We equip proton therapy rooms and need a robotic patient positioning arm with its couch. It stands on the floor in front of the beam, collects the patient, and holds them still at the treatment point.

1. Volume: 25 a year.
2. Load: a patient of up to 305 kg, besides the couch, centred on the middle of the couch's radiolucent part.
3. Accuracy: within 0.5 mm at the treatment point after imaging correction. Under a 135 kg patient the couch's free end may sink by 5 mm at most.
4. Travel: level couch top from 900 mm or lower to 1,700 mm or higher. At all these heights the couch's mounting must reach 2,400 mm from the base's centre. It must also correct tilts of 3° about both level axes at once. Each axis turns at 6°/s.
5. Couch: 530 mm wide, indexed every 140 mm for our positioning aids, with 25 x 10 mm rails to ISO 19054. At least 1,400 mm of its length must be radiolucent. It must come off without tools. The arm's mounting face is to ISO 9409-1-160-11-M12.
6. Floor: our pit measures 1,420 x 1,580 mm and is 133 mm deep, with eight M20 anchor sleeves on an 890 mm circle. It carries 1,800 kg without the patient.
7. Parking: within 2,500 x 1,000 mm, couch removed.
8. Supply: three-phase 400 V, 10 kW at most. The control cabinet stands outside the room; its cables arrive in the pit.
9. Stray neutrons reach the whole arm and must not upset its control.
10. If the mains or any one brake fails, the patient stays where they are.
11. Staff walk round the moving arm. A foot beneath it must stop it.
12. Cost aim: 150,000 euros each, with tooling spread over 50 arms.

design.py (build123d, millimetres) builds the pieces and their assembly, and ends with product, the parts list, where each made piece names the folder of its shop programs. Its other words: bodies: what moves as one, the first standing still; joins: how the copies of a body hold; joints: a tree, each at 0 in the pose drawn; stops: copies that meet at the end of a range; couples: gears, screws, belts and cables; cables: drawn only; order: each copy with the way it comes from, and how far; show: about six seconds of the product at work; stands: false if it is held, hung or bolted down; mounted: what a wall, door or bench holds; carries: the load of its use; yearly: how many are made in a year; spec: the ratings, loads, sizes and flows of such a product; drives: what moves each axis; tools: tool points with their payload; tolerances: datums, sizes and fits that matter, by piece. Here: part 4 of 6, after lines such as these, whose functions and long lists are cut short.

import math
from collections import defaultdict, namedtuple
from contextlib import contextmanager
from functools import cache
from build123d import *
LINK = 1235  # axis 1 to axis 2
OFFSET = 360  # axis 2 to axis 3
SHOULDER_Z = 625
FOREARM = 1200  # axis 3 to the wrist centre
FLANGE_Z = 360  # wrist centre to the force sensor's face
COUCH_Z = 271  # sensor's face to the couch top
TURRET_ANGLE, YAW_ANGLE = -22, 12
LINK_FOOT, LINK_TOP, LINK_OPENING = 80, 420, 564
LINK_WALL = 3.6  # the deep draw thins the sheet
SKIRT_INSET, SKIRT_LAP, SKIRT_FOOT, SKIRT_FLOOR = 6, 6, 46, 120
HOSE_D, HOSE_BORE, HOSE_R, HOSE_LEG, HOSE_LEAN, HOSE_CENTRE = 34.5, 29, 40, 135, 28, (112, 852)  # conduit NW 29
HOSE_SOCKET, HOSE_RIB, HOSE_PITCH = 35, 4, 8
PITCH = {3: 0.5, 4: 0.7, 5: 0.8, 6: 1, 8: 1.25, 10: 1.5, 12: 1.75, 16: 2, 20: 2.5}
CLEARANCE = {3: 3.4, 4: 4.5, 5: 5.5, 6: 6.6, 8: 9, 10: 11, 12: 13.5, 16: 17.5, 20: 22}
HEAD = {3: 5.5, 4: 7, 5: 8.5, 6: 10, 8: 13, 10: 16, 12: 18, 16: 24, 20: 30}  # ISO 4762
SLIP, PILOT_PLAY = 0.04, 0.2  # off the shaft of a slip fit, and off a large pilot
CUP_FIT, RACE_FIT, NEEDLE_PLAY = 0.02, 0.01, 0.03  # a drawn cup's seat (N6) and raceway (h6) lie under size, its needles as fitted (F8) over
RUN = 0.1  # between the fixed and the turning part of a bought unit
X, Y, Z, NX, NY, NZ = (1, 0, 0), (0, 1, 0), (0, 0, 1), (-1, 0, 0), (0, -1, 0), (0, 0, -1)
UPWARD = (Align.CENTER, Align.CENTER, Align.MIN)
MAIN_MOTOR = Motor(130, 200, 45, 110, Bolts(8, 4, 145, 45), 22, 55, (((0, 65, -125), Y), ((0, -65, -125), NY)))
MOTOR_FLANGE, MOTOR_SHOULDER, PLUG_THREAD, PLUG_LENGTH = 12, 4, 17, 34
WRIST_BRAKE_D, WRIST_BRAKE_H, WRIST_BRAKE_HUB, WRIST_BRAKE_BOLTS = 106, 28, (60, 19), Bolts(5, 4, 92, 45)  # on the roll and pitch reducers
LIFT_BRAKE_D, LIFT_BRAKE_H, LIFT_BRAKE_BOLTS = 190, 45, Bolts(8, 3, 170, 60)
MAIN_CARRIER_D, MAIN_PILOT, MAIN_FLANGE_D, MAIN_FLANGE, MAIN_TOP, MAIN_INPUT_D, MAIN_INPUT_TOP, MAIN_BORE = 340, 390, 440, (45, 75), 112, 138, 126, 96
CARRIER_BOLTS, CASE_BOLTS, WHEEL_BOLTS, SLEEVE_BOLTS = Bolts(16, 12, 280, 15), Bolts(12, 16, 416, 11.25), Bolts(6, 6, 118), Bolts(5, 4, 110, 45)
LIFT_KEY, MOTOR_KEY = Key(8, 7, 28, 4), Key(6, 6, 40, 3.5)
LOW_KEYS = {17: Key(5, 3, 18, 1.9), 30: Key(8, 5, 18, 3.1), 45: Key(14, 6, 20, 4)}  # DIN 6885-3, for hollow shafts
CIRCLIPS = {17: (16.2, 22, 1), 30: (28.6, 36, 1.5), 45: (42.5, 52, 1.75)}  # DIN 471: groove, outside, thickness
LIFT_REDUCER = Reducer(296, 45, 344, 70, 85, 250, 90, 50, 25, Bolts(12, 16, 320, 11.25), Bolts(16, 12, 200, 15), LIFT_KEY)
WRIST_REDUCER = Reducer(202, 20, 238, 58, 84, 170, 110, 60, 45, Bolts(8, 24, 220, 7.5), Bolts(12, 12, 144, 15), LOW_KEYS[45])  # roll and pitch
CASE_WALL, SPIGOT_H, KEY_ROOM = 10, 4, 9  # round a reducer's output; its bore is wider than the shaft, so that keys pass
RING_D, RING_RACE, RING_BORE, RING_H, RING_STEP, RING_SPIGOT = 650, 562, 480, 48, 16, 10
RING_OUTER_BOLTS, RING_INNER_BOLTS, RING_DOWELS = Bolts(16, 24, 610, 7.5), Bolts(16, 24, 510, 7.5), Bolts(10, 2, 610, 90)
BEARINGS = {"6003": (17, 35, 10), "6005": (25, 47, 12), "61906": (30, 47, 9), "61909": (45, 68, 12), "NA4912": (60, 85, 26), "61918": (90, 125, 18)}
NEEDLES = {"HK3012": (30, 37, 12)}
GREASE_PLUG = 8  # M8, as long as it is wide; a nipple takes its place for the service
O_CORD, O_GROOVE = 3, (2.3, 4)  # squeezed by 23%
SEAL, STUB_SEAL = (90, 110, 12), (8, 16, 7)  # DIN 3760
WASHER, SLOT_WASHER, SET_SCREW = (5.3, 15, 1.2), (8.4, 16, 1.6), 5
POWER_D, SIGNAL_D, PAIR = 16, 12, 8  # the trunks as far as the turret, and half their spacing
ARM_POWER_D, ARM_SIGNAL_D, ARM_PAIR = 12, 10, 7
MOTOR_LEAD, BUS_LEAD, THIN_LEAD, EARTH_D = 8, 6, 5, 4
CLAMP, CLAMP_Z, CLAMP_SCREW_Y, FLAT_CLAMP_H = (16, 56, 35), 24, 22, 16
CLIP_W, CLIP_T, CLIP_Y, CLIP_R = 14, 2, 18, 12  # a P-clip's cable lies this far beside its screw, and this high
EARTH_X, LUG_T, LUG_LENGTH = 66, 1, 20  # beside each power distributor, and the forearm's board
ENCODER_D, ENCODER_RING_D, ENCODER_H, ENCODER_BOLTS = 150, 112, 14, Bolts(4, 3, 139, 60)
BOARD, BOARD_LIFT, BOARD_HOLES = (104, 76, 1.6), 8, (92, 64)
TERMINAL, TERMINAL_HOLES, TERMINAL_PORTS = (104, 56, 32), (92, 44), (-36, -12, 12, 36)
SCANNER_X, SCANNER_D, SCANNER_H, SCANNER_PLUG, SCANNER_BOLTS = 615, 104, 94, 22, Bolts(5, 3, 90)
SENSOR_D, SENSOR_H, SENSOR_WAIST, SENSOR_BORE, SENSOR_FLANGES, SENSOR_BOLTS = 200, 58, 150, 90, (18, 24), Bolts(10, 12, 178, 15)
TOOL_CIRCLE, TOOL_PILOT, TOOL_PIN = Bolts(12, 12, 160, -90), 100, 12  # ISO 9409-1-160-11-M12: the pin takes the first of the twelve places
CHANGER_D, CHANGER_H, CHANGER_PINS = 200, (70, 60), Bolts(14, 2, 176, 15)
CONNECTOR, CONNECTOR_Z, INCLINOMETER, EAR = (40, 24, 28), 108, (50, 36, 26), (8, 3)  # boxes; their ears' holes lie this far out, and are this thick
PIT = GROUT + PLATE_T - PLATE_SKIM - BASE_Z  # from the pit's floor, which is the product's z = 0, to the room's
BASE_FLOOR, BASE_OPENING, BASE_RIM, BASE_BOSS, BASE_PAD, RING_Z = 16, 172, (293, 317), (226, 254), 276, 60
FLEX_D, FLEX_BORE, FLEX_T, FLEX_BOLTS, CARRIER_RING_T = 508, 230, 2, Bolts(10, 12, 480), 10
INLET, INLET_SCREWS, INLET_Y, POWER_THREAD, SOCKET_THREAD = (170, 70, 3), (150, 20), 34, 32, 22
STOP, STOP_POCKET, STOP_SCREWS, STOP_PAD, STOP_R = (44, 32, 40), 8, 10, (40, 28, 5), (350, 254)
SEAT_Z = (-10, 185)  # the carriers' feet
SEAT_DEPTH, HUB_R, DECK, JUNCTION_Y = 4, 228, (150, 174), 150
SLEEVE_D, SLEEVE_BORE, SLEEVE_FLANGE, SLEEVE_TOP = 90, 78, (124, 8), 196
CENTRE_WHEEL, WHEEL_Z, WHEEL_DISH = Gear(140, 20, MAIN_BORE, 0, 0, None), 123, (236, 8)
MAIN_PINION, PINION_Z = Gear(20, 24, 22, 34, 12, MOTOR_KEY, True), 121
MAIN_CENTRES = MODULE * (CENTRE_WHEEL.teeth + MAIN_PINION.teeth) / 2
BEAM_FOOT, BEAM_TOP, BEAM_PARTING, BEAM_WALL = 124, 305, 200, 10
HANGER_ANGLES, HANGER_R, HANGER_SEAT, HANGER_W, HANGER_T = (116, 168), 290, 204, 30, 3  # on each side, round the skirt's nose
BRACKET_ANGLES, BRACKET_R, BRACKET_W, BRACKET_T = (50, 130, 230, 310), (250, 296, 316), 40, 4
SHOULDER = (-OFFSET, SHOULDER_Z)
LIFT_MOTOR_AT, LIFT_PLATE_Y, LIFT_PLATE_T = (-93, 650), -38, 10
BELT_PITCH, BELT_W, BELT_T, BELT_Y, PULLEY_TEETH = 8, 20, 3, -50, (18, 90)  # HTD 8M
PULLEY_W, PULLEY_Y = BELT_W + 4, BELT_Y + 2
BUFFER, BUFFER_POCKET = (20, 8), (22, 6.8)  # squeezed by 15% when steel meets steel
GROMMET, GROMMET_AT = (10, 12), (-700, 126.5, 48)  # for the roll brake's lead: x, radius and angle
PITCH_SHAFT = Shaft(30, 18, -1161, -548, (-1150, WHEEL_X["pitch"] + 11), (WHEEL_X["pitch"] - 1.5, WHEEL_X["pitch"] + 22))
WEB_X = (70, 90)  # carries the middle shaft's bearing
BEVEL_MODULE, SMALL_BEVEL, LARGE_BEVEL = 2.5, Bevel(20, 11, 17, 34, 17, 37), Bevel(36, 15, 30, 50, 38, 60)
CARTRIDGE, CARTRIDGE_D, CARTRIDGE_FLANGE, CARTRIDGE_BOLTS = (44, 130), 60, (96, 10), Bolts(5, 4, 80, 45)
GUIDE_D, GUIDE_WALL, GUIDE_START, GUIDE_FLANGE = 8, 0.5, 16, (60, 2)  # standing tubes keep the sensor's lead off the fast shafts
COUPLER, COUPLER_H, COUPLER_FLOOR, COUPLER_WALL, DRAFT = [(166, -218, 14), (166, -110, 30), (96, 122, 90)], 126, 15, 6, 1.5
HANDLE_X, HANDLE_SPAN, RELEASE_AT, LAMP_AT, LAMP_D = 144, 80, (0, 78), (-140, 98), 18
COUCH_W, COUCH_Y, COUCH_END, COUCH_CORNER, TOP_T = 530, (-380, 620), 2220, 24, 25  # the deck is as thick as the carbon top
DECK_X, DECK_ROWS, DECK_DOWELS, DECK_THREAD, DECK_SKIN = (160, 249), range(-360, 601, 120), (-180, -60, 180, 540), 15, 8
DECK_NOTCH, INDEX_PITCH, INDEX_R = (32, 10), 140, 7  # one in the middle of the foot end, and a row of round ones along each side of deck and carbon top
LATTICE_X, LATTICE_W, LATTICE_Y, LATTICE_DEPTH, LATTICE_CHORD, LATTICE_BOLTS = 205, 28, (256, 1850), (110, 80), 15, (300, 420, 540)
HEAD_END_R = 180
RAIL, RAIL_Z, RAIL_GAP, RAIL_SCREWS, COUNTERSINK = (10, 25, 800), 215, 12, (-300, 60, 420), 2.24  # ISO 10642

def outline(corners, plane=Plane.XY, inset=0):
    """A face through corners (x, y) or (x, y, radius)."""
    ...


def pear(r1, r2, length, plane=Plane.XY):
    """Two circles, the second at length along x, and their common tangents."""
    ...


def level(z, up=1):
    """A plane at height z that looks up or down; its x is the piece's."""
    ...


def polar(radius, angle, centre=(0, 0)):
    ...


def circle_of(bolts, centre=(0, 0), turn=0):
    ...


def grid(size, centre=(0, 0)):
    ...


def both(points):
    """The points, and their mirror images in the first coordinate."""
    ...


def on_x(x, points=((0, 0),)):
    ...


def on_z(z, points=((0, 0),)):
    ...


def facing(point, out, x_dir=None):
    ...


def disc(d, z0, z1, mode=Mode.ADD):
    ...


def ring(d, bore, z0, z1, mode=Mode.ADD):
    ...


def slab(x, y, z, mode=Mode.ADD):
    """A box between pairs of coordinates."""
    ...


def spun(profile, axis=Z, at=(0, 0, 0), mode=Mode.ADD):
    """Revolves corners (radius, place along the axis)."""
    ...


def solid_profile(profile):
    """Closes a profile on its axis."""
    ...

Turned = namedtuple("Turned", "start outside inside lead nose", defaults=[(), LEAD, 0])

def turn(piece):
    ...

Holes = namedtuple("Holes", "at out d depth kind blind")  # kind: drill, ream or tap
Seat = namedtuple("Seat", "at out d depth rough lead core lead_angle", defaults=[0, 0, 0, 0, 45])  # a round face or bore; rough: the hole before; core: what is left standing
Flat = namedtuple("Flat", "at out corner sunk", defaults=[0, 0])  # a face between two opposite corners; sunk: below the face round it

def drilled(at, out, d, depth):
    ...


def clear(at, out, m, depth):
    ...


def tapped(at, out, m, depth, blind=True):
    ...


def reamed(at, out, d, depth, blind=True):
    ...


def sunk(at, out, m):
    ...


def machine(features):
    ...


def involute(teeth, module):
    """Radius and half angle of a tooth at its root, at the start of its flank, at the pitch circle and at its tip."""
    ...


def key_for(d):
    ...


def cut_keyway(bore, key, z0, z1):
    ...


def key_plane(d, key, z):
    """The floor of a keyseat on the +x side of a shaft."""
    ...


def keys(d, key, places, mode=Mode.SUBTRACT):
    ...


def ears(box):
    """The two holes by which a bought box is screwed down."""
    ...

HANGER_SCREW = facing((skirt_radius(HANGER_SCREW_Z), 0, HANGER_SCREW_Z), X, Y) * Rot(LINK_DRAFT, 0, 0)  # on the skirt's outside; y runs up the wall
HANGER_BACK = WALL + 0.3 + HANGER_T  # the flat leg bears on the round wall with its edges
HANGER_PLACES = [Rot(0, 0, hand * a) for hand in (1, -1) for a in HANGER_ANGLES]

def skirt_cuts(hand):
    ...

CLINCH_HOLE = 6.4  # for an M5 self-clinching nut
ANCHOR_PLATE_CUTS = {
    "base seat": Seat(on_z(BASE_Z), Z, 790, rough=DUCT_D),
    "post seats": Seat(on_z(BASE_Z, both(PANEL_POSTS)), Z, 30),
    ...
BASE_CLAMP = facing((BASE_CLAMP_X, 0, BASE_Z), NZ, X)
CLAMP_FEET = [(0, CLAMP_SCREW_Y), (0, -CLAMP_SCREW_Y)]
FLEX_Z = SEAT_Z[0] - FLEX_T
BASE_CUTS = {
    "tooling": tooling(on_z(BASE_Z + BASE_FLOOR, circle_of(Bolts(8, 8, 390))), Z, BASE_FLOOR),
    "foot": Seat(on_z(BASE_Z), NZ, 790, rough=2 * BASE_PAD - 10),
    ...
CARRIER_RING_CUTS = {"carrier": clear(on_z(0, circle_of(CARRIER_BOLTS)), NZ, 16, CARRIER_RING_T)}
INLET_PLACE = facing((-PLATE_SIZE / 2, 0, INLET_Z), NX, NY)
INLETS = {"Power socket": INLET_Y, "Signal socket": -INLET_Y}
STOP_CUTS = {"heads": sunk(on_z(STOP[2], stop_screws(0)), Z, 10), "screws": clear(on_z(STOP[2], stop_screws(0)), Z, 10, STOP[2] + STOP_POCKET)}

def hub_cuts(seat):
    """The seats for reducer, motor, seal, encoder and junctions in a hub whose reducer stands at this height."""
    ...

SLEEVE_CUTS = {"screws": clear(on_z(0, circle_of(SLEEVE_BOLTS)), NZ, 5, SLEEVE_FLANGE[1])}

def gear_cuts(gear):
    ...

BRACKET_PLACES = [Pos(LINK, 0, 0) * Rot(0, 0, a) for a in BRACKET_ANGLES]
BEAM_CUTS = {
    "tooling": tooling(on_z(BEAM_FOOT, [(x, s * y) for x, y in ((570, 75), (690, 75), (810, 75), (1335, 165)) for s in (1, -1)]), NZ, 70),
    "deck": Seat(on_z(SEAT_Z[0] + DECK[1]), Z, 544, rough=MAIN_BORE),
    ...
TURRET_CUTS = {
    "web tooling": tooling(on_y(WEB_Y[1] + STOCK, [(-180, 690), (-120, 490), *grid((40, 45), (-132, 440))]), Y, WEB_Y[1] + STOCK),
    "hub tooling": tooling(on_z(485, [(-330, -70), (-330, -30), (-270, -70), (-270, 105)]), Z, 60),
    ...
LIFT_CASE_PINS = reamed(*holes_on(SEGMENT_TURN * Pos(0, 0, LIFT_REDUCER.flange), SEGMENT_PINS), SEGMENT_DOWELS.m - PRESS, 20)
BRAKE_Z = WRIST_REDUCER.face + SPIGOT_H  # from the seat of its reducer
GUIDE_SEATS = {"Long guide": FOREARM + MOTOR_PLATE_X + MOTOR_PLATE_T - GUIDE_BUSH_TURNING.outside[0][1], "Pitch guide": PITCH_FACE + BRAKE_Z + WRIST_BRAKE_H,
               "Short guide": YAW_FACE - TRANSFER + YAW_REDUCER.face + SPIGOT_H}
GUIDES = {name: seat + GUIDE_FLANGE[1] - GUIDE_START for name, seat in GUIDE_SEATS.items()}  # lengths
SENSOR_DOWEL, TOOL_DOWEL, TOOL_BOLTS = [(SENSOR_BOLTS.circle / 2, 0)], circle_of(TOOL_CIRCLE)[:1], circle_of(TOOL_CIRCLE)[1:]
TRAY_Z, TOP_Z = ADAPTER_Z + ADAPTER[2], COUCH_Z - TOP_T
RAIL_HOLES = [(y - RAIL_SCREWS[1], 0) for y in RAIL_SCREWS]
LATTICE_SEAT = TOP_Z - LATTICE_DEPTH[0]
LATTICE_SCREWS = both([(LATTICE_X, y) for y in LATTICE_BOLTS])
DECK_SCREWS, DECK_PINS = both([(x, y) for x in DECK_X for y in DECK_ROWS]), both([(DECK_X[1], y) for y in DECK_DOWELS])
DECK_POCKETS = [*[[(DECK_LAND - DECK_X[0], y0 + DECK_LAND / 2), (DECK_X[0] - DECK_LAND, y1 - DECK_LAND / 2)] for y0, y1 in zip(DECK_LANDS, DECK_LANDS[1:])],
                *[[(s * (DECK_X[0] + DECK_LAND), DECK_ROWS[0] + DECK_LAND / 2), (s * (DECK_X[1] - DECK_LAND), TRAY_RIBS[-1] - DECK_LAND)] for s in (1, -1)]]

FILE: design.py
DECK_CUTS = {**{f"pocket {k + 1}": Flat(on_z(COUCH_Z - DECK_SKIN, corners), NZ, 10, TOP_T - DECK_SKIN) for k, corners in enumerate(DECK_POCKETS)},
             "screws": tapped(on_z(TOP_Z, DECK_SCREWS + LATTICE_SCREWS), NZ, 10, DECK_THREAD + 2.5), "dowels": reamed(on_z(TOP_Z, DECK_PINS), NZ, 12, 16)}
INDEX_PLACES = range(COUCH_Y[1] - 13 * INDEX_PITCH // 2, COUCH_END - HEAD_END_R, INDEX_PITCH)


@cache
def make_couch_deck():
    half, (width, depth) = COUCH_W / 2, DECK_NOTCH
    foot = [(width / 2 - depth, COUCH_Y[0] + depth, 8), (width / 2, COUCH_Y[0], 4)]
    with BuildPart() as deck:
        extrude(outline(both([*foot, (half, COUCH_Y[0], COUCH_CORNER), (half, COUCH_Y[1], COUCH_CORNER)]), level(TOP_Z)), TOP_T)
        with Locations(on_z(TOP_Z, both([(half, y) for y in INDEX_PLACES if y < COUCH_Y[1]]))):
            Cylinder(INDEX_R, TOP_T, align=UPWARD, mode=Mode.SUBTRACT)  # index notches, as in the carbon top
        machine(DECK_CUTS)
    return deck.part


RAIL_CUTS = {"screws": Seat(on_z(RAIL[0], RAIL_HOLES), Z, CLEARANCE[8], RAIL[0], lead=(8 * COUNTERSINK - CLEARANCE[8]) / 2)}  # flush, so that clamps slide past


@cache
def make_side_rail():
    """The 25 x 10 accessory rail of ISO 19054."""
    with BuildPart() as rail:
        Box(*RAIL[::-1], align=UPWARD)
        machine(RAIL_CUTS)
    return rail.part


@cache
def make_junction_board():
    """Passive: it shares out 24 V, the sensors' bus, the encoders' pairs, the second brakes' supply and the stop channels."""
    with BuildPart() as board:
        with BuildSketch():
            Rectangle(*BOARD[:2])
            with GridLocations(*BOARD_HOLES, 2, 2):
                Circle(1.6, mode=Mode.SUBTRACT)
        extrude(amount=BOARD[2])
    return board.part


# ================================================================ bought parts
def headed(m, length, head, socket, sides=6):
    top, tip = head[-1][1], min(0.12 * m, 0.6)
    with BuildPart() as piece:
        spun(solid_profile([(m / 2 - tip, -length), (m / 2, tip - length), (m / 2, 0), *head]))
        with BuildSketch(level(top)):
            RegularPolygon(socket / 2, sides, major_radius=False)
        extrude(amount=-max(0.55 * top, 1.2), mode=Mode.SUBTRACT)
    return piece.part


@cache
def make_screw(m, length):
    return headed(m, length, [(HEAD[m] / 2, 0), (HEAD[m] / 2, 0.9 * m), (0.44 * HEAD[m], m)], 0.8 * m)


@cache
def make_button_screw(m, length):
    d = {4: 7.6, 5: 9.5, 8: 14}[m]
    return headed(m, length, [(d / 2, 0), (d / 2, 0.08 * m), (0.45 * d, 0.22 * m), (0.35 * m + 0.2, 0.55 * m)], 0.6 * m)


@cache
def make_countersunk_screw(m, length):
    r = COUNTERSINK * m / 2
    with BuildPart() as piece:
        spun(solid_profile([(0.4 * m, -length), (m / 2, 0.1 * m - length), (m / 2, m / 2 - r), (r, 0)]))
        with BuildSketch():
            RegularPolygon(0.3 * m, 6, major_radius=False)
        extrude(amount=-0.4 * m, mode=Mode.SUBTRACT)
    return piece.part


@cache
def make_tapping_screw():
    return headed(4.2, 16, [(4, 0), (4, 2), (2.6, 3.5)], 2.5, 4)


@cache
def make_set_screw(m):
    with BuildPart() as piece:
        turn(Turned(-m, [(m, 0)], lead=0.6))
        with BuildSketch():
            RegularPolygon(m / 4, 6, major_radius=False)
        extrude(amount=-0.4 * m, mode=Mode.SUBTRACT)
    return piece.part


def plain(turning):
    with BuildPart() as piece:
        turn(turning)
    return piece.part


def bush(bore, d, length, lead=0.2):
    return plain(Turned(0, [(d, length)], [(bore, length)], lead))


@cache
def make_dowel(d, length):
    return plain(Turned(0, [(d, length)], lead=d / 10))


@cache
def make_clinch_nut():
    return plain(Turned(-0.9, [(CLINCH_HOLE, 0), (8.7, 2)], [(5, 2)], 0.05))


@cache
def make_key(key):
    with BuildPart() as piece:
        with BuildSketch():
            SlotOverall(key.length, key.width)
        extrude(amount=key.height)
    return piece.part


@cache
def make_spacer(m, length):
    return bush(CLEARANCE[m], 2 * m, length)


@cache
def make_washer(size):
    return bush(*size, 0.1)


@cache
def make_circlip(d):
    groove, outside, thickness = CIRCLIPS[d]
    with BuildPart() as piece:
        with BuildSketch():
            Circle(outside / 2)
            with Locations([polar(outside / 2 - 1, 180 + a) for a in (12, -12)]):
                Circle(0.1 * outside)
                Circle(0.03 * outside, mode=Mode.SUBTRACT)
            Circle(groove / 2, mode=Mode.SUBTRACT)
            Rectangle(outside, 1, align=(Align.MAX, Align.CENTER), mode=Mode.SUBTRACT)
        extrude(amount=thickness)
    return piece.part


@cache
def make_plain_bearing(size):
    return bush(*size, 0.1)


@cache
def make_mouth_bush():
    """Lines the end of a guide tube, which lies at z = 0, and shuts it round the lead."""
    r, inner, bore = GUIDE_D / 2, GUIDE_D / 2 - GUIDE_WALL, (THIN_LEAD + RUN) / 2
    with BuildPart() as piece:
        spun([(bore, -5), (inner, -5), (inner, 0), (r, 0), (r, 1), (bore, 1, 0.9)])
    return piece.part


@cache
def make_grommet():
    return plain(Turned(-GROMMET[1], [(GROMMET[0] + 0.3, 0), (GROMMET[0] + 5, 2)], [(THIN_LEAD, 2)]))


@cache
def make_thrust_sleeve():
    """Takes the large mitre gear's thrust to its bearing."""
    return bush(PITCH_SHAFT.d + RUN, 35, WEB_X[1] - BEARINGS["61906"][2] - LARGE_BEVEL.back)


TRUNKS, ARM_TRUNKS = ((PAIR, POWER_D), (-PAIR, SIGNAL_D)), ((ARM_PAIR, ARM_POWER_D), (-ARM_PAIR, ARM_SIGNAL_D))


@cache
def make_cable_clamp(trunks):
    """Grips both trunks, which run along x."""
    with BuildPart() as piece:
        Box(*CLAMP, align=UPWARD)
        machine({"screws": clear(on_z(0, CLAMP_FEET), NZ, 5, CLAMP[2]), "heads": Seat(on_z(CLAMP[2], CLAMP_FEET), Z, 10, CLAMP[2] - 10),
                 **{d: drilled(on_x(CLAMP[0] / 2, [(y, CLAMP_Z)]), X, d, CLAMP[0]) for y, d in trunks}})
    return piece.part

@cache
def make_flat_clamp():
    with BuildPart() as piece:
        Box(*CLAMP[:2], FLAT_CLAMP_H, align=UPWARD)
        machine({"screws": clear(on_z(0, CLAMP_FEET), NZ, 5, FLAT_CLAMP_H),
                 **{d: drilled(on_x(CLAMP[0] / 2, [(-y, FLAT_CLAMP_H / 2)]), X, d, CLAMP[0]) for y, d in ARM_TRUNKS}})
    return piece.part


@cache
def make_cable_clip(d):
    with BuildPart() as piece:
        slab((-CLIP_W / 2, CLIP_W / 2), (-CLIP_W / 2, CLIP_Y), (0, CLIP_T))
        with BuildSketch(Plane.YZ):
            with Locations((CLIP_Y, CLIP_R)):
                Circle(CLIP_R - 1)
                Circle(d / 2, mode=Mode.SUBTRACT)
        extrude(amount=CLIP_W / 2, both=True)
        disc(CLEARANCE[5], 0, CLIP_T, Mode.SUBTRACT)
    return piece.part


@cache
def make_earth_lug():
    """A ring tongue whose barrel is bent up."""
    with BuildPart() as piece:
        disc(10, 0, LUG_T)
        slab((0, 12), (-3, 3), (0, LUG_T))
        with Locations((12, 0, 0)):
            Cylinder(3, LUG_LENGTH, align=UPWARD)
        disc(WASHER[0], 0, LUG_T, Mode.SUBTRACT)
    return piece.part


@cache
def make_bearing_ring(name, outer):
    bore, d, width = BEARINGS[name]
    race = bore + 0.32 * (d - bore)
    return bush(race + RUN, d, width, 0.3) if outer else bush(bore, race, width, 0.3)


@cache
def make_needle_bearing(name):
    bore, d, width = NEEDLES[name]
    return bush(bore + NEEDLE_PLAY, d, width, 0.3)


@cache
def make_lip_seal(size):
    """Its lip looks toward -z."""
    r, height, width = size[0] / 2, (size[1] - size[0]) / 2, size[2]
    section = [(1, 0), (1, 1), (0.1, 1), (0.15, 0.6), (0, 0.25), (0.1, 0.125), (0.35, 0.125), (0.35, 0.75), (0.8, 0.75), (0.8, 0)]
    with BuildPart() as seal:
        spun([(r + u * height, v * width) for u, v in section])
    return seal.part


O_RINGS = {"Main O ring": MAIN_PILOT - 5, "Lift O ring": LIFT_REDUCER.pilot - 5, "Wrist O ring": WRIST_REDUCER.pilot - 5, "Sleeve O ring": SLEEVE_D,
           "Cartridge O ring": CARTRIDGE_D}


@cache
def make_o_ring(bore):
    with BuildPart() as piece:
        Torus((bore + O_CORD) / 2, O_CORD / 2)
    return piece.part


def o_groove(pilot_d, z):
    ring(pilot_d + 1, pilot_d - 2 * O_GROOVE[0], z - O_GROOVE[1] / 2, z + O_GROOVE[1] / 2, Mode.SUBTRACT)


def thread_list(cuts):
    return [{"male": False, "d": h.d, "pitch": PITCH[h.d], "from": p, "to": tuple(Vector(p) - Vector(h.out) * h.depth)}
            for h in cuts.values() if isinstance(h, Holes) and h.kind == "tap" for p in h.at]


RING_PINS = reamed(on_z(0, circle_of(RING_DOWELS)), NZ, RING_DOWELS.m, 16)
RING_INNER_CUTS = {"link": tapped(on_z(RING_H + RING_STEP, circle_of(RING_INNER_BOLTS)), Z, 16, 34)}


@cache
def make_slewing_outer_ring():
    tops = on_z(RING_H, circle_of(RING_OUTER_BOLTS))
    with BuildPart() as piece:
        turn(Turned(0, [(RING_D, RING_H)], [(RING_RACE + RUN, RING_H)], 1))
        machine({"heads": sunk(tops, Z, 16), "base": clear(tops, Z, 16, RING_H), "dowels": RING_PINS})
    return piece.part


@cache
def make_slewing_inner_ring():
    with BuildPart() as piece:
        turn(Turned(8, [(RING_RACE, RING_H + RING_STEP)], [(RING_BORE, RING_H + RING_STEP)], 1))
        machine(RING_INNER_CUTS)
    return piece.part


MAIN_CARRIER_CUTS = {"foot": tapped(on_z(0, circle_of(CARRIER_BOLTS)), NZ, 16, 32), "sleeve": tapped(on_z(SLEEVE_FLANGE[1], circle_of(SLEEVE_BOLTS)), NZ, 5, 10)}
MAIN_INPUT_CUTS = {"wheel": tapped(on_z(MAIN_INPUT_TOP, circle_of(WHEEL_BOLTS)), Z, 6, 14)}
MAIN_O_RING_Z, SMALL_O_RING_Z = MAIN_FLANGE[1] + 8, -8


@cache
def make_main_reducer_carrier():
    top = MAIN_TOP + 4
    with BuildPart() as piece:
        sleeve_seat = [(SLEEVE_FLANGE[0] + 0.2, SLEEVE_FLANGE[1]), (SLEEVE_D + 2 * O_GROOVE[0], SLEEVE_FLANGE[1] + O_GROOVE[1]), (SLEEVE_D + 0.4, 26)]
        turn(Turned(0, [(MAIN_CARRIER_D - PILOT_PLAY, top)], [*sleeve_seat, (MAIN_INPUT_D + 12, 40), (MAIN_INPUT_D + RUN - SLIP, top)]))
        machine(MAIN_CARRIER_CUTS)
    return piece.part


@cache
def make_main_reducer_case():
    steps = [(MAIN_PILOT, MAIN_FLANGE[0]), (MAIN_FLANGE_D, MAIN_FLANGE[1]), (MAIN_PILOT - PILOT_PLAY, MAIN_TOP)]
    with BuildPart() as piece:
        turn(Turned(8, steps, [(MAIN_CARRIER_D + RUN - PILOT_PLAY, MAIN_TOP)]))
        o_groove(MAIN_PILOT, MAIN_O_RING_Z)
        machine({"hub": clear(on_z(MAIN_FLANGE[0], circle_of(CASE_BOLTS)), NZ, 12, MAIN_FLANGE[1] - MAIN_FLANGE[0])})
    return piece.part


@cache
def make_main_reducer_input():
    with BuildPart() as piece:
        turn(Turned(26 + RUN, [(MAIN_INPUT_D + 11, 40 - RUN), (MAIN_INPUT_D - SLIP, MAIN_INPUT_TOP)], [(MAIN_BORE, MAIN_INPUT_TOP)]))
        machine(MAIN_INPUT_CUTS)
    return piece.part


def output_cuts(reducer):
    bolts = reducer.output_bolts
    brake = {"brake": tapped(on_z(BRAKE_Z, circle_of(WRIST_BRAKE_BOLTS)), Z, 5, 10)} if reducer is WRIST_REDUCER else {}
    return {"output": tapped(on_z(reducer.face, circle_of(bolts)), Z, bolts.m, 2 * bolts.m), **brake}


@cache
def make_reducer_case(r):
    top = r.face - 6
    with BuildPart() as piece:
        turn(Turned(-r.back, [(r.pilot - PILOT_PLAY, 0), (r.flange_d, r.flange), (r.output_d + 2 * CASE_WALL, top)], [(r.input_d + RUN, 3 - r.back), (r.output_d + RUN, top)]))
        o_groove(r.pilot, SMALL_O_RING_Z)
        machine({"case": clear(on_z(r.flange, circle_of(r.case_bolts)), Z, r.case_bolts.m, r.flange)})
        if r is LIFT_REDUCER:
            machine({"pins": LIFT_CASE_PINS})
    return piece.part


@cache
def make_reducer_output(r):
    with BuildPart() as piece:
        turn(Turned(3 + RUN - r.back, [(r.output_d, r.face), (r.spigot - PILOT_PLAY / 2, r.face + SPIGOT_H)],
                    [(r.input_d + RUN, r.flange), (r.input_d + 9, r.flange + 8), (r.bore + KEY_ROOM, r.face + SPIGOT_H)]))
        machine(output_cuts(r))
    return piece.part


@cache
def make_reducer_input(r):
    top = r.flange + 8 - RUN
    with BuildPart() as piece:
        turn(Turned(-r.back, [(r.input_d, r.flange + RUN), (r.input_d + 8, top)], [(r.bore, top)]))
        cut_keyway(r.bore, r.key, -r.back, top)
    return piece.part


def square_frame(motor, length):
    """A servo's square body behind z = 0, with its corners relieved for the screws behind the flange."""
    with BuildSketch() as square:
        Rectangle(motor.square, motor.square)
        chamfer(square.vertices(), 6)
    extrude(square.face(), length, NZ)
    with Locations(circle_of(motor.bolts._replace(circle=motor.bolts.circle + 22))):
        disc(38, -length, -MOTOR_FLANGE, Mode.SUBTRACT)
    disc(motor.pilot - PILOT_PLAY / 2, 0, 3)
    machine({"flange": clear(on_z(0, circle_of(motor.bolts)), Z, motor.bolts.m, MOTOR_FLANGE)})


@cache
def make_motor_stator(motor):
    """With its holding brake, its absolute encoder and their two sockets."""
    with BuildPart() as piece:
        square_frame(motor, motor.length - motor.cap)
        if motor.cap:
            spun(solid_profile([(45, -motor.length, 8), (45, motor.cap - motor.length)]))
        with Locations([facing(*socket) for socket in motor.sockets]):
            disc(PLUG_THREAD, 0, 10)
        room, neck = 0.27 * motor.square + 0.5, (motor.shaft + 6 + RUN) / 2
        spun(solid_profile([(room, -111), (room, -19), (neck, -19), (neck, 3)]), mode=Mode.SUBTRACT)
    return piece.part


def rotor_cuts(motor):
    return {"end": tapped(on_z(motor.reach), Z, 6, 18)}


@cache
def make_motor_rotor(motor):
    with BuildPart() as piece:
        turn(Turned(-110, [(0.54 * motor.square, -20), (motor.shaft + 6, MOTOR_SHOULDER), (motor.shaft, motor.reach)]))
        machine(rotor_cuts(motor))
        keys(motor.shaft, MOTOR_KEY, [motor.reach - 5 - MOTOR_KEY.length / 2], Mode.ADD)
    return piece.part


def socket_threads(motor):
    return [{"male": True, "d": PLUG_THREAD, "pitch": 1, "from": p, "to": tuple(Vector(p) + Vector(out) * 10)} for p, out in motor.sockets]


@cache
def make_plug():
    """Keyed M17 cable plug; its cable leaves at the far end."""
    with BuildPart() as piece:
        turn(Turned(0, [(22, 14), (19, PLUG_LENGTH - 8), (15, PLUG_LENGTH)]))
        disc(PLUG_THREAD, 0, 10.5, Mode.SUBTRACT)
    return piece.part


WRIST_BRAKE_CUTS = {"heads": sunk(on_z(WRIST_BRAKE_H, circle_of(WRIST_BRAKE_BOLTS)), Z, 5), "screws": clear(on_z(WRIST_BRAKE_H, circle_of(WRIST_BRAKE_BOLTS)), Z, 5, WRIST_BRAKE_H)}


@cache
def make_wrist_brake_case():
    hub, end = WRIST_BRAKE_HUB
    with BuildPart() as piece:
        turn(Turned(0, [(WRIST_BRAKE_D, WRIST_BRAKE_H)], [(hub + RUN, 6), (82, 13), (hub + RUN, end + 1), (WRIST_REDUCER.bore + KEY_ROOM, WRIST_BRAKE_H)]))
        machine(WRIST_BRAKE_CUTS)
    return piece.part


@cache
def make_wrist_brake_rotor():
    hub, end = WRIST_BRAKE_HUB
    with BuildPart() as piece:
        turn(Turned(1, [(hub, 6.2), (80, 12.8), (hub, end)], [(WRIST_REDUCER.bore, end)]))
        cut_keyway(WRIST_REDUCER.bore, WRIST_REDUCER.key, 0, end)
    return piece.part


@cache
def make_lift_brake_case():
    with BuildPart() as piece:
        turn(Turned(0, [(LIFT_BRAKE_D, LIFT_BRAKE_H)], [(42, 6), (118, 15), (40 + RUN, LIFT_BRAKE_H)]))
        machine({"screws": clear(on_z(0, circle_of(LIFT_BRAKE_BOLTS)), NZ, 8, LIFT_BRAKE_H), "heads": sunk(on_z(LIFT_BRAKE_H, circle_of(LIFT_BRAKE_BOLTS)), Z, 8)})
    return piece.part


@cache
def make_lift_brake_rotor():
    with BuildPart() as piece:
        turn(Turned(6.2, [(114, 14.8), (40, 40)], [(LIFT_REDUCER.bore, 40)]))
        cut_keyway(LIFT_REDUCER.bore, LIFT_KEY, 0, 40)
    return piece.part


def pulley_radius(teeth):
    return teeth * BELT_PITCH / math.tau - 0.69


def pulley_cuts(teeth, bore):
    return {"set screw": tapped(on_x(-bore / 2 - 10, [(0, PULLEY_W / 2)]), NX, 5, 10, False)}


@cache
def make_pulley(teeth, bore, key):
    r = pulley_radius(teeth)
    with BuildPart() as piece:
        with BuildSketch():
            Circle(r)
            with PolarLocations(r - 0.8, teeth):
                Circle(2.6, mode=Mode.SUBTRACT)
            Circle(bore / 2, mode=Mode.SUBTRACT)
            if r > 80:
                with PolarLocations(0.58 * r, 6, 30):
                    Circle(0.2 * r, mode=Mode.SUBTRACT)
        extrude(amount=PULLEY_W)
        if r < 80:  # flanges keep the belt on
            for z in (0, PULLEY_W - 1.5):
                ring(2 * r + 8, 2 * r - 8, z, z + 1.5)
        cut_keyway(bore, key, 0, PULLEY_W)
        machine({"key way": drilled(on_x(-r, [(0, PULLEY_W / 2)]), NX, 5.5, r - bore / 2 - 11), **pulley_cuts(teeth, bore)})
    return piece.part


BELT_CENTRES = math.dist(SHOULDER, LIFT_MOTOR_AT)


@cache
def make_belt():
    with BuildPart() as piece:
        for back, mode in ((BELT_T, Mode.ADD), (0, Mode.SUBTRACT)):
            extrude(pear(*[pulley_radius(teeth) + back for teeth in PULLEY_TEETH[::-1]], BELT_CENTRES), BELT_W, Z, mode=mode)
    return piece.part


def bevel_cuts(gear):
    return {"set screw": tapped(on_x(-gear.hub_d / 2, [(0, gear.back - 5)]), NX, 5, (gear.hub_d - gear.bore) / 2, False)}


@cache
def make_mitre_gear(gear):
    """Straight teeth: each gap is that of a spur gear on the back cone, and runs toward the apex."""
    cone, root2 = BEVEL_MODULE * gear.teeth / math.sqrt(2), math.sqrt(2)
    flank, pitch = involute(gear.teeth * root2, BEVEL_MODULE), 360 / gear.teeth
    toe = 1 - gear.face / cone

    def on_back_cone(r, scale):
        return r / root2 * scale, (2 * cone - r) / root2 * scale

    def gap(scale):
        edge = [(r, pitch / 2 - 0.94 * a * root2) for r, a in flank] + [(flank[-1][0] + 1.5, pitch / 2 - flank[-1][1] * root2 / 2)]
        corners = [polar(r, a / root2) for r, a in edge + [(r, -a) for r, a in edge[::-1]]]
        return Face(Wire.make_polygon([(on_back_cone(u, scale)[0], v * scale, on_back_cone(u, scale)[1]) for u, v in corners]))

    tip, foot = flank[-1][0], flank[0][0] - 2
    heel, dish = on_back_cone(foot, 1), on_back_cone(foot, toe)
    with BuildPart() as piece:
        spun([(gear.bore / 2, gear.front), (dish[0] - 1, gear.front), dish, on_back_cone(tip, toe), on_back_cone(tip, 1), heel,
              (gear.hub_d / 2, heel[1]), (gear.hub_d / 2, gear.back), (gear.bore / 2, gear.back)])
        tooth_gap = Solid.make_loft([gap(s).outer_wire() for s in (toe - 0.03, 1.03)], ruled=True)
        add([Rot(0, 0, (k + 0.5) * pitch) * tooth_gap for k in range(gear.teeth)], mode=Mode.SUBTRACT)
        cut_keyway(gear.bore, LOW_KEYS[gear.bore], 0, gear.back)
        machine(bevel_cuts(gear))
    return piece.part


@cache
def make_encoder_head():
    tops = on_z(ENCODER_H, circle_of(ENCODER_BOLTS))
    with BuildPart() as piece:
        turn(Turned(0, [(ENCODER_D, ENCODER_H)], [(104, 2), (ENCODER_RING_D + RUN, ENCODER_H)]))
        machine({"heads": Seat(tops, Z, 8, 5), "screws": clear(tops, Z, 4, ENCODER_H)})
    return piece.part


@cache
def make_encoder_ring():
    return plain(Turned(2 + RUN, [(ENCODER_RING_D, ENCODER_H)], [(SLEEVE_D + RUN, ENCODER_H)]))


@cache
def make_power_distributor():
    with BuildPart() as piece:
        Box(*TERMINAL[:2], 4, align=UPWARD)
        Box(TERMINAL[0], 30, TERMINAL[2] - 6, align=UPWARD)
        with Locations([(x, 0) for x in TERMINAL_PORTS]):
            Box(19, 22, TERMINAL[2], align=UPWARD)
        machine({"screws": clear(on_z(4, grid(TERMINAL_HOLES)), Z, 4, 4)})
    return piece.part


@cache
def make_socket(d, pins):
    """Keyed round socket with rings of pins; z = 0 is the panel's face."""
    with BuildPart() as piece:
        turn(Turned(-20, [(d, 0), (d + 20, 3), (d + 8, 9)], lead=1))
        disc(d, 1, 9, Mode.SUBTRACT)
        slab((d / 2 - 2, d / 2 + 1), (-1.5, 1.5), (0, 8))
        for k, count in enumerate(pins):
            with PolarLocations(5.5 * (k + 1), count):
                Cylinder(0.8, 7, align=UPWARD)
    return piece.part


@cache
def make_socket_nut(d):
    with BuildPart() as piece:
        with BuildSketch():
            RegularPolygon(d / 2 + 2.5, 6, major_radius=False)
            Circle(d / 2, mode=Mode.SUBTRACT)
        extrude(amount=-5)
    return piece.part


SCANNER_CUTS = {"screws": tapped(on_z(0, circle_of(SCANNER_BOLTS)), NZ, 5, 12)}


@cache
def make_scanner():
    """Hangs under the link, and watches the floor for feet."""
    with BuildPart() as piece:
        spun(solid_profile([(7, -SCANNER_PLUG), (7, 0), (SCANNER_D / 2, 0), (SCANNER_D / 2, 70), (38, SCANNER_H - 4), (34, SCANNER_H)]))
        machine(SCANNER_CUTS)
    return piece.part


@cache
def make_stop_pad():
    with BuildPart() as piece:
        Box(*STOP_PAD, align=UPWARD)
    return piece.part


@cache
def make_buffer():
    return plain(Turned(0, [BUFFER], lead=0.2))


@cache
def make_hose():
    """Corrugated conduit, cut from the coil and bent to a hairpin."""
    with BuildLine(Plane.XZ) as path:
        Line((-HOSE_R, -HOSE_LEG), (-HOSE_R, 0))
        ThreePointArc((-HOSE_R, 0), (0, HOSE_R), (HOSE_R, 0))
        Line((HOSE_R, 0), (HOSE_R, -HOSE_LEG))
    line = path.wire()
    with BuildPart() as piece:
        with BuildSketch(Plane(line @ 0, z_dir=line % 0)):
            Circle(HOSE_D / 2 - 1.5)
            Circle(HOSE_BORE / 2, mode=Mode.SUBTRACT)
        sweep(path=line)
        rib, count = bush(HOSE_BORE + 1, HOSE_D, HOSE_RIB, 0.6), int((line.length - HOSE_RIB) / 2) // HOSE_PITCH
        add([facing(line @ (t := 0.5 + HOSE_PITCH * k / line.length), line % t) * Pos(0, 0, -HOSE_RIB / 2) * rib for k in range(-count, count + 1)])
    return piece.part


SENSOR_CUTS = {"neck": clear(on_z(SENSOR_FLANGES[0], circle_of(SENSOR_BOLTS)), Z, 10, SENSOR_FLANGES[0]),
               "access": drilled(on_z(SENSOR_H, circle_of(SENSOR_BOLTS)), Z, HEAD[10] + 1, SENSOR_FLANGES[1]),
               "neck dowel": reamed(on_z(0, SENSOR_DOWEL), NZ, 10, SENSOR_FLANGES[0], False),
               "tool": tapped(on_z(SENSOR_H, TOOL_BOLTS), Z, 12, 21), "dowel": reamed(on_z(SENSOR_H, TOOL_DOWEL), Z, TOOL_PIN, 16)}


@cache
def make_force_sensor():
    """Two flanges; only the measuring waist joins them."""
    outside = [(SENSOR_D - PILOT_PLAY, SENSOR_FLANGES[0]), (SENSOR_WAIST, SENSOR_H - SENSOR_FLANGES[1]), (SENSOR_D, SENSOR_H)]
    with BuildPart() as piece:
        turn(Turned(0, outside, [(SENSOR_BORE, SENSOR_H - 8), (TOOL_PILOT, SENSOR_H)]))
        machine(SENSOR_CUTS)
    return piece.part


MASTER_CUTS = {"heads": sunk(on_z(CHANGER_H[0], TOOL_BOLTS), Z, 12), "bolts": clear(on_z(CHANGER_H[0], TOOL_BOLTS), Z, 12, CHANGER_H[0]),
               "dowel": reamed(on_z(0, TOOL_DOWEL), NZ, TOOL_PIN, 15)}


@cache
def make_changer_master():
    """Its spigot reaches through the coupler's floor into the sensor; two pins clock the tool plate."""
    with BuildPart() as piece:
        turn(Turned(-COUPLER_FLOOR - 6, [(TOOL_PILOT - PILOT_PLAY / 2, 0), (CHANGER_D, CHANGER_H[0]), (110 - PILOT_PLAY / 2, CHANGER_H[0] + 36)], lead=1))
        disc(SENSOR_BORE - 6, -COUPLER_FLOOR - 6, 46, Mode.SUBTRACT)
        slab((-18, 18), (-CHANGER_D, 0), (22, 44), Mode.SUBTRACT)  # the leads' way out
        machine(MASTER_CUTS)
        with Locations(on_z(CHANGER_H[0] - 2, circle_of(CHANGER_PINS))):
            add(make_dowel(CHANGER_PINS.m - SLIP / 2, 22))
    return piece.part


CHANGER_CUTS = {"couch": tapped(on_z(CHANGER_H[1], TOOL_BOLTS), Z, 12, 24), "dowel": reamed(on_z(CHANGER_H[1], TOOL_DOWEL), Z, TOOL_PIN, 15),
                "pins": reamed(on_z(0, circle_of(CHANGER_PINS)), NZ, CHANGER_PINS.m, 21)}


@cache
def make_changer_tool_plate():
    with BuildPart() as piece:
        turn(Turned(0, [(CHANGER_D, CHANGER_H[1]), (TOOL_PILOT - PILOT_PLAY / 2, CHANGER_H[1] + 4)], lead=1))
        disc(110, 0, 38, Mode.SUBTRACT)
        machine(CHANGER_CUTS)
    return piece.part


@cache
def make_lamp():
    """Lit while the changer is locked; z = 0 is the wall's face."""
    with BuildPart() as piece:
        spun(solid_profile([(4, -14), (4, 0), (LAMP_D / 2, 0), (LAMP_D / 2, 7, 4)]))
    return piece.part


@cache
def make_release_knob():
    """Unlocks the changer by hand; z = 0 is the changer's side."""
    with BuildPart() as piece:
        spun(solid_profile([(8, 0), (8, 42), (20, 42, 3), (20, 58), (27, 62, 3), (27, 88, 8)]))
    return piece.part


@cache
def make_eared_box(box):
    with BuildPart() as piece:
        Box(*box, align=UPWARD)
        Box(box[0] + 2 * EAR[0] + 14, min(box[1], 24), EAR[1], align=UPWARD)
        machine({"screws": clear(on_z(EAR[1], ears(box)), Z, 4, EAR[1])})
    return piece.part


HANDLE_CUTS = {"screws": tapped(on_z(0, [(0, HANDLE_SPAN / 2), (0, -HANDLE_SPAN / 2)]), NZ, 4, 9)}


@cache
def make_handle():
    half = HANDLE_SPAN / 2
    with BuildPart() as piece:
        with BuildLine(Plane.YZ):
            FilletPolyline((-half, 0), (-half, 28), (half, 28), (half, 0), radius=12)
        with BuildSketch(Plane((0, -half, 0))):
            Circle(5)
        sweep()
        machine(HANDLE_CUTS)
    return piece.part


LATTICE_CUTS = {"bolts": clear(on_z(TOP_Z, [(0, y) for y in LATTICE_BOLTS]), Z, 10, LATTICE_DEPTH[0])}


@cache
def make_lattice_beam():
    start, end, bays = COUCH_Y[1] + 6, LATTICE_Y[1], 17
    step = (end - start - 110) / (bays + 1)

    def underside(y):
        return LATTICE_SEAT + (LATTICE_DEPTH[0] - LATTICE_DEPTH[1]) * (y - start) / (end - start)

    with BuildPart() as piece:
        with BuildSketch(Plane.YZ):
            add(outline([(LATTICE_Y[0], TOP_Z), (LATTICE_Y[0], LATTICE_SEAT), (start, LATTICE_SEAT), (end - 25, underside(end)), (end, TOP_Z)]))
            for k in range(bays):
                ys = [start + 80 + step * (k + 1) + s * (step - 10) for s in (-1, 0, 1)]
                add(outline([(y, TOP_Z - LATTICE_CHORD if (k + j) % 2 == 0 else underside(y) + LATTICE_CHORD, 3) for j, y in enumerate(ys)]), mode=Mode.SUBTRACT)
        extrude(amount=LATTICE_W / 2, both=True)
        machine(LATTICE_CUTS)
    return piece.part


@cache
def make_couch_top():
    half = COUCH_W / 2
    with BuildPart() as piece:
        extrude(outline(both([(half, COUCH_Y[1] + 3, 16), (half, COUCH_END, HEAD_END_R)]), level(TOP_Z)), TOP_T)
        chamfer(piece.edges().group_by(Axis.Z)[0], 12)
        with Locations(on_z(TOP_Z, both([(half, y) for y in INDEX_PLACES if y > COUCH_Y[1]]))):
            Cylinder(INDEX_R, TOP_T, align=UPWARD, mode=Mode.SUBTRACT)  # index notches
    return piece.part


# ================================================================ where each copy sits, in the order of assembly
WORLD, ROOM = Location(), Pos(0, 0, PIT)  # frames count from the room's floor
TURRET = Pos(LINK, 0, 0) * Rot(0, 0, TURRET_ANGLE)
ARM = TURRET * Pos(-OFFSET, 0, SHOULDER_Z)
WRIST = ARM * Pos(-FOREARM, 0, 0)
TOOL = WRIST * Pos(0, 0, FLANGE_Z) * Rot(0, 0, YAW_ANGLE)
PLACES, BODIES, JOINS, STEPS = defaultdict(list), defaultdict(list), [], [[]]
UNIT = {}  # the copies that drives and couples name


def heading(frame, way):
    return tuple(round(v, 6) for v in (frame * Pos(way)).position - frame.position)


def spot(frame, point=(0, 0, 0)):
    return tuple(round(v, 3) for v in (ROOM * frame * Pos(point)).position)


def copy(body, piece, place):
    PLACES[piece].append(ROOM * place)
    BODIES[body].append(f"{piece}-{len(PLACES[piece])}")
    return BODIES[body][-1]


def step(copies, frame, way, travel):
    """The copies come from that way; a list of moves leads from their place outward."""
    how = {"path": [heading(frame, move) for move in way]} if isinstance(way, list) else {"from": heading(frame, way), "travel": travel}
    STEPS[-1].append({"put": copies, **how})
    return copies


def fit(body, piece, place, way=Z, travel=100, **joins):
    name = step([copy(body, piece, place)], place, way, travel)[0]
    JOINS.extend([name, other, kind] for kind, other in joins.items())
    return name


def fit_all(body, piece, frame, points, out, travel=40, lift=0):
    return step([copy(body, piece, frame * facing(p, out) * Pos(0, 0, lift)) for p in points], frame, out, travel)


def lay_in(body, piece, frame, points, rise, lift=0):
    """Upright copies under something that overhangs them come in from the nearer side."""
    for s in (1, -1):
        step([copy(body, piece, frame * Pos(p) * Pos(0, 0, lift)) for p in points if s * p[1] > 0], frame, [(0, 0, rise), (0, s * 400, 0)], 0)


def screws(body, frame, holes, m, length, lift=0, kind="Screw"):
    """One in each hole, its head bearing this far above the hole's mouth."""
    return fit_all(body, f"{kind} M{m}x{length}", frame, holes.at, holes.out, length + 2, lift)


def buttons(body, frame, holes, m, length, lift=0):
    return screws(body, frame, holes, m, length, lift, "Button screw")


def dowels(body, frame, holes, host):
    JOINS.extend([pin, host, "press"] for pin in fit_all(body, f"Dowel {holes.d:.0f}", frame, holes.at, holes.out, 25, -holes.depth))


@contextmanager
def aside(name, frame, way, travel):
    """What is fitted inside is built on the bench, and goes in as one."""
    STEPS.append([])
    yield
    steps = STEPS.pop()
    STEPS[-1].append({"group": name, "steps": steps})
    step([f"@{name}"], frame, way, travel)


def bearing(name, fixed, turning, place, way, travel=30):
    return step([copy(fixed, f"Bearing {name} outer ring", place), copy(turning, f"Bearing {name} inner ring", place)], place, way, travel)


def retain(body, frame, holes):
    fit_all(body, "Washer", frame, holes.at, holes.out, 10)
    buttons(body, frame, holes, 5, 12, WASHER[2])


def pressed(*pairs):
    JOINS.extend([*pair, "press"] for pair in pairs)


def fit_key(body, place, d, z, shaft):
    key = key_for(d)
    fit(body, f"Key {key.width}x{key.height}x{key.length}", place * key_plane(d, key, z).location, Z, 6, press=shaft)


def grease_plugs(body, frame, cuts):
    """Each gear room has two: fresh grease goes in at one, and drives the old out at the other."""
    for name, holes in cuts.items():
        if "grease" in name and holes.kind == "tap":
            fit_all(body, "Grease plug", frame, holes.at, holes.out, GREASE_PLUG + 2, -1)


def fit_box(body, piece, box, place, travel=30):
    fit(body, piece, place, Z, travel)
    screws(body, place, clear(on_z(EAR[1], ears(box)), Z, 4, 0), 4, 12)


def fit_hub(body, piece, place, bore, screw_z, way=Z, travel=60):
    """A keyed gear or pulley, and the set screw that keeps it on its shaft."""
    with aside(f"{piece.lower()} of {body}", place, way, travel):
        name = fit(body, piece, place)
        fit(body, "Set screw", place * facing((-bore / 2 - SET_SCREW, 0, screw_z), NX), Z, 110)
    return name


def fit_gear(body, piece, gear, place, way, travel=60):
    return fit_hub(body, piece, place, gear.bore, gear.width + gear.hub / 2, way, travel) if gear.set_screw else fit(body, piece, place, way, travel)


def fit_motor(axis, body, piece, place, phase=0):
    stator, rotor = copy(body, f"{piece} stator", place), copy(f"{axis} rotor", f"{piece} rotor", place * Rot(0, 0, phase))
    UNIT[axis, "motor"] = step([stator, rotor], place, NZ, 70)


def plugs(body, motor, place):
    for socket in motor.sockets:
        fit(body, "Plug", place * facing(*socket), Z, 14)


def fit_encoder(body, shaft_body, place):
    _, rotor = step([copy(body, "Encoder head", place), copy(shaft_body, "Encoder ring", place)], place, Z, 30)
    screws(body, place, clear(on_z(ENCODER_H - 5, circle_of(ENCODER_BOLTS)), Z, 4, 0), 4, 16)
    return rotor


def fit_board(body, place):
    feet = on_z(0, grid(BOARD_HOLES))
    fit_all(body, "Board spacer", place, feet, Z, 10)
    fit(body, "Junction board", place * Pos(0, 0, BOARD_LIFT), Z, 20)
    screws(body, place, clear(feet, Z, 3, 0), 3, 16, BOARD_LIFT + BOARD[2])


def fit_lug(body, place):
    fit(body, "Earth lug", place, Z, 20)
    screws(body, place, clear(on_z(LUG_T), Z, 5, 0), 5, 10)


def fit_distributor(body, place):
    fit(body, "Power distributor", place, Z, 20)
    screws(body, place, clear(on_z(4, grid(TERMINAL_HOLES)[:2]), Z, 4, 0), 4, 12)
    fit_lug(body, place * Pos(EARTH_X, 0, 0))


def fit_clamp(body, place):
    fit(body, f"{body.capitalize()} cable clamp", place, Z, 20)
    screws(body, place, clear(on_z(10, CLAMP_FEET), Z, 5, 0), 5, 20)


def fit_clips(body, frame, places, height=0, way=Z):
    """One for each trunk."""
    for piece, place in zip(("Power clip", "Signal clip"), places):
        fit(body, piece, frame * place * Pos(0, 0, height), way, 20)
        screws(body, frame * place, clear(on_z(height + CLIP_T), Z, 5, 0), 5, 12)


def main_motor_place(hub):
    return hub * facing((MAIN_CENTRES, 0, DECK[1]), NZ, X)


def main_drive(axis, below, above, casting, carrier, hub):
    """Axis 1 or 2. The reducer's carrier belongs to the link below; its case and the motor ride on the link above."""
    gearing, phase = f"{axis} input", 180 / MAIN_PINION.teeth
    with aside(f"{axis} reducer", hub, NZ, 220):
        parts = step([copy(below, "Main reducer carrier", carrier), copy(above, "Main reducer case", hub), copy(gearing, "Main reducer input", hub)], hub, Z, 100)
        fit(above, "Main O ring", hub * Pos(0, 0, MAIN_O_RING_Z), Z, 50)
        wheel = fit(gearing, "Centre wheel", hub * Pos(0, 0, WHEEL_Z))
        screws(gearing, hub * Pos(0, 0, WHEEL_Z), gear_cuts(CENTRE_WHEEL)["screws"], 6, 20)
        fit(below, "Sleeve O ring", carrier * Pos(0, 0, SLEEVE_FLANGE[1] + O_GROOVE[1] / 2), NZ, 20, press=parts[0])
        sleeve = fit(below, "Cable sleeve", carrier, NZ, 210)
        screws(below, carrier, SLEEVE_CUTS["screws"], 5, 16)
    screws(above, hub, hub_cuts(0)["case"], 12, 50, MAIN_FLANGE[1] - MAIN_FLANGE[0])
    fit(above, "Lip seal", hub * Pos(0, 0, DECK[1] - SEAL[2]), Z, 45, press=casting)
    JOINS.append([fit_encoder(above, below, hub * Pos(0, 0, DECK[1])), sleeve, "glue"])
    motor = main_motor_place(hub)
    with aside(f"{axis} motor", hub, Z, 80):
        fit_motor(axis, above, "Main motor", motor, -phase)
        pinion = fit_gear(f"{axis} rotor", "Main pinion", MAIN_PINION, hub * Pos(MAIN_CENTRES, 0, PINION_Z) * Rot(0, 0, phase), NZ)
    screws(above, hub, hub_cuts(0)["motor"], 8, 25, MOTOR_FLANGE)
    plugs(above, MAIN_MOTOR, motor)
    fit_board(above, hub * Pos(0, JUNCTION_Y, DECK[1]))
    fit_distributor(above, hub * Pos(0, -JUNCTION_Y, DECK[1]))
    UNIT[axis, "reducer"], UNIT[axis, "gears"] = [parts[2], parts[0]], [pinion, wheel]


def fit_reducer(axis, piece, reducer, bodies, place, phase=0, turned=0):
    names = [copy(bodies[0], f"{piece} reducer case", place), copy(bodies[1], f"{piece} reducer output", place * Rot(0, 0, turned)),
             copy(f"{axis} input", f"{piece} reducer input", place * Rot(0, 0, phase))]
    step(names, place, Z, 100)
    fit(bodies[0], "Lift O ring" if reducer is LIFT_REDUCER else "Wrist O ring", place * Pos(0, 0, SMALL_O_RING_Z), NZ, reducer.back)
    UNIT[axis, "case"], UNIT[axis, "reducer"] = names[0], [names[2], names[axis != "roll"]]  # the roll reducer's case is what turns
    return names[2]


def fit_wrist_brake(axis, body, place, phase=0):
    """The second brake locks the reducer's input to its output, so it holds whatever breaks between there and the motor."""
    case, _ = step([copy(body, "Wrist brake case", place), copy(f"{axis} input", "Wrist brake rotor", place * Rot(0, 0, phase))], place, Z, 40)
    screws(body, place, WRIST_BRAKE_CUTS["screws"], 5, 30, -6)
    return case


def fit_stop(body, place):
    block = fit(body, "Stop block", place)
    screws(body, place, STOP_CUTS["screws"], 10, 60, -11)
    for s in (1, -1):
        fit(body, "Stop pad", place * facing((0, s * STOP[1] / 2, STOP[2] - STOP_PAD[1] / 2), (0, s, 0), X), Z, 10, glue=block)


def fit_guide(body, piece, apex, host, travel, held_by="Guide bush"):
    """A guide tube in its bush, both set in retaining compound, with a smooth mouth in each end."""
    with aside(piece.lower(), apex, Z, travel):
        holder = fit(body, held_by, apex * Pos(0, 0, GUIDE_SEATS[piece]), glue=host)
        tube = fit(body, piece, apex * Pos(0, 0, GUIDE_START), NZ, 20, glue=holder)
        for z, out in ((GUIDE_START, NZ), (GUIDE_START + GUIDES[piece], Z)):
            fit(body, "Mouth bush", apex * facing((0, 0, z), out), Z, 10, press=tube)


# ---------------------------------------------------------------- base, link and floor
HUB_1, HUB_2 = Pos(0, 0, SEAT_Z[0]), TURRET * Pos(0, 0, SEAT_Z[1])
MOUNTED = [fit("base", "Anchor plate", WORLD), *screws("base", WORLD, ANCHOR_PLATE_CUTS["anchors"], 20, 70)]  # into sleeves in the concrete

with aside("base, link and turret", WORLD, Z, 200):  # on trestles, as the screws of both carriers and of the skirts go in from below
    fit("base", "Base housing", WORLD)
    fit_clamp("base", BASE_CLAMP)
    fit("base", "Flex plate", Pos(0, 0, FLEX_Z))
    screws("base", WORLD, BASE_CUTS["flex"], 10, 20, FLEX_T)
    with aside("slewing ring", WORLD, Z, 100):
        place = Pos(0, 0, RING_Z)
        outer, _ = step([copy("base", "Slewing outer ring", place), copy("link", "Slewing inner ring", place)], WORLD, Z, 100)
        dowels("base", place, RING_PINS, outer)
    screws("base", WORLD, BASE_CUTS["ring"], 16, 60, RING_H - 17)
    fit_stop("base", Pos(-STOP_R[0], 0, RING_Z))
    with aside("link", WORLD, Z, 300):
        beam = fit("link", "Link beam", WORLD)
        main_drive("base", "base", "link", beam, HUB_1, HUB_1)
        grease_plugs("link", WORLD, BEAM_CUTS)
    screws("link", WORLD, BEAM_CUTS["ring"], 16, 70)
    place = Pos(0, 0, FLEX_Z - CARRIER_RING_T)
    fit("base", "Carrier ring", place, NZ)
    screws("base", place, CARRIER_RING_CUTS["carrier"], 16, 40)
    fit_stop("link", Pos(LINK - STOP_R[1], 0, BEAM_TOP))
    for k, place in enumerate(BRACKET_PLACES):
        with aside(f"bracket {k + 1}", WORLD, Z, 50):
            bracket = fit("link", "Cover bracket", place)
            fit("link", "Clinch nut", place * facing((BRACKET_R[1], 0, LINK_TOP - LINK_WALL - BRACKET_T), NZ), Z, 10, press=bracket)
    screws("link", WORLD, BEAM_CUTS["brackets"], 5, 12, BRACKET_T)
    for k, place in enumerate(HANGER_PLACES):
        with aside(f"hanger {k + 1}", WORLD, Z, 160):
            hanger = fit("link", "Skirt hanger", place)
            fit("link", "Clinch nut", place * HANGER_SCREW * facing((0, 0, -HANGER_BACK), NZ), Z, 10, press=hanger)
    screws("link", WORLD, BEAM_CUTS["hangers"], 5, 12, HANGER_T)
    with aside("turret", WORLD, Z, 300):
        turret = fit("turret", "Turret", TURRET)
        main_drive("turret", "link", "turret", turret, Pos(LINK, 0, SEAT_Z[1]), HUB_2)
        grease_plugs("turret", TURRET, TURRET_CUTS)
    screws("link", WORLD, BEAM_CUTS["carrier"], 16, 55)
    for hand, piece in ((1, "Skirt right"), (-1, "Skirt left")):
        fit("link", piece, WORLD, [(0, 0, -SKIRT_LAP - 4), (0, hand * 450, 0)])
        for holes in skirt_cuts(hand).values():
            buttons("link", WORLD, holes, 5, 12)
lay_in("base", "Screw M16x60", WORLD, BASE_CUTS["feet"].at, 63)  # tightened from above with the link turned aside
with aside("inlet", WORLD, NX, 40):
    fit("base", "Inlet plate", INLET_PLACE)
    for piece, x in INLETS.items():
        fit("base", piece, INLET_PLACE * Pos(x, 0, INLET[2]), Z, 40)
        fit("base", "Power socket nut", INLET_PLACE * Pos(x, 0, 0), NZ, 30)
screws("base", WORLD, ANCHOR_PLATE_CUTS["inlet"], 5, 12, INLET[2])
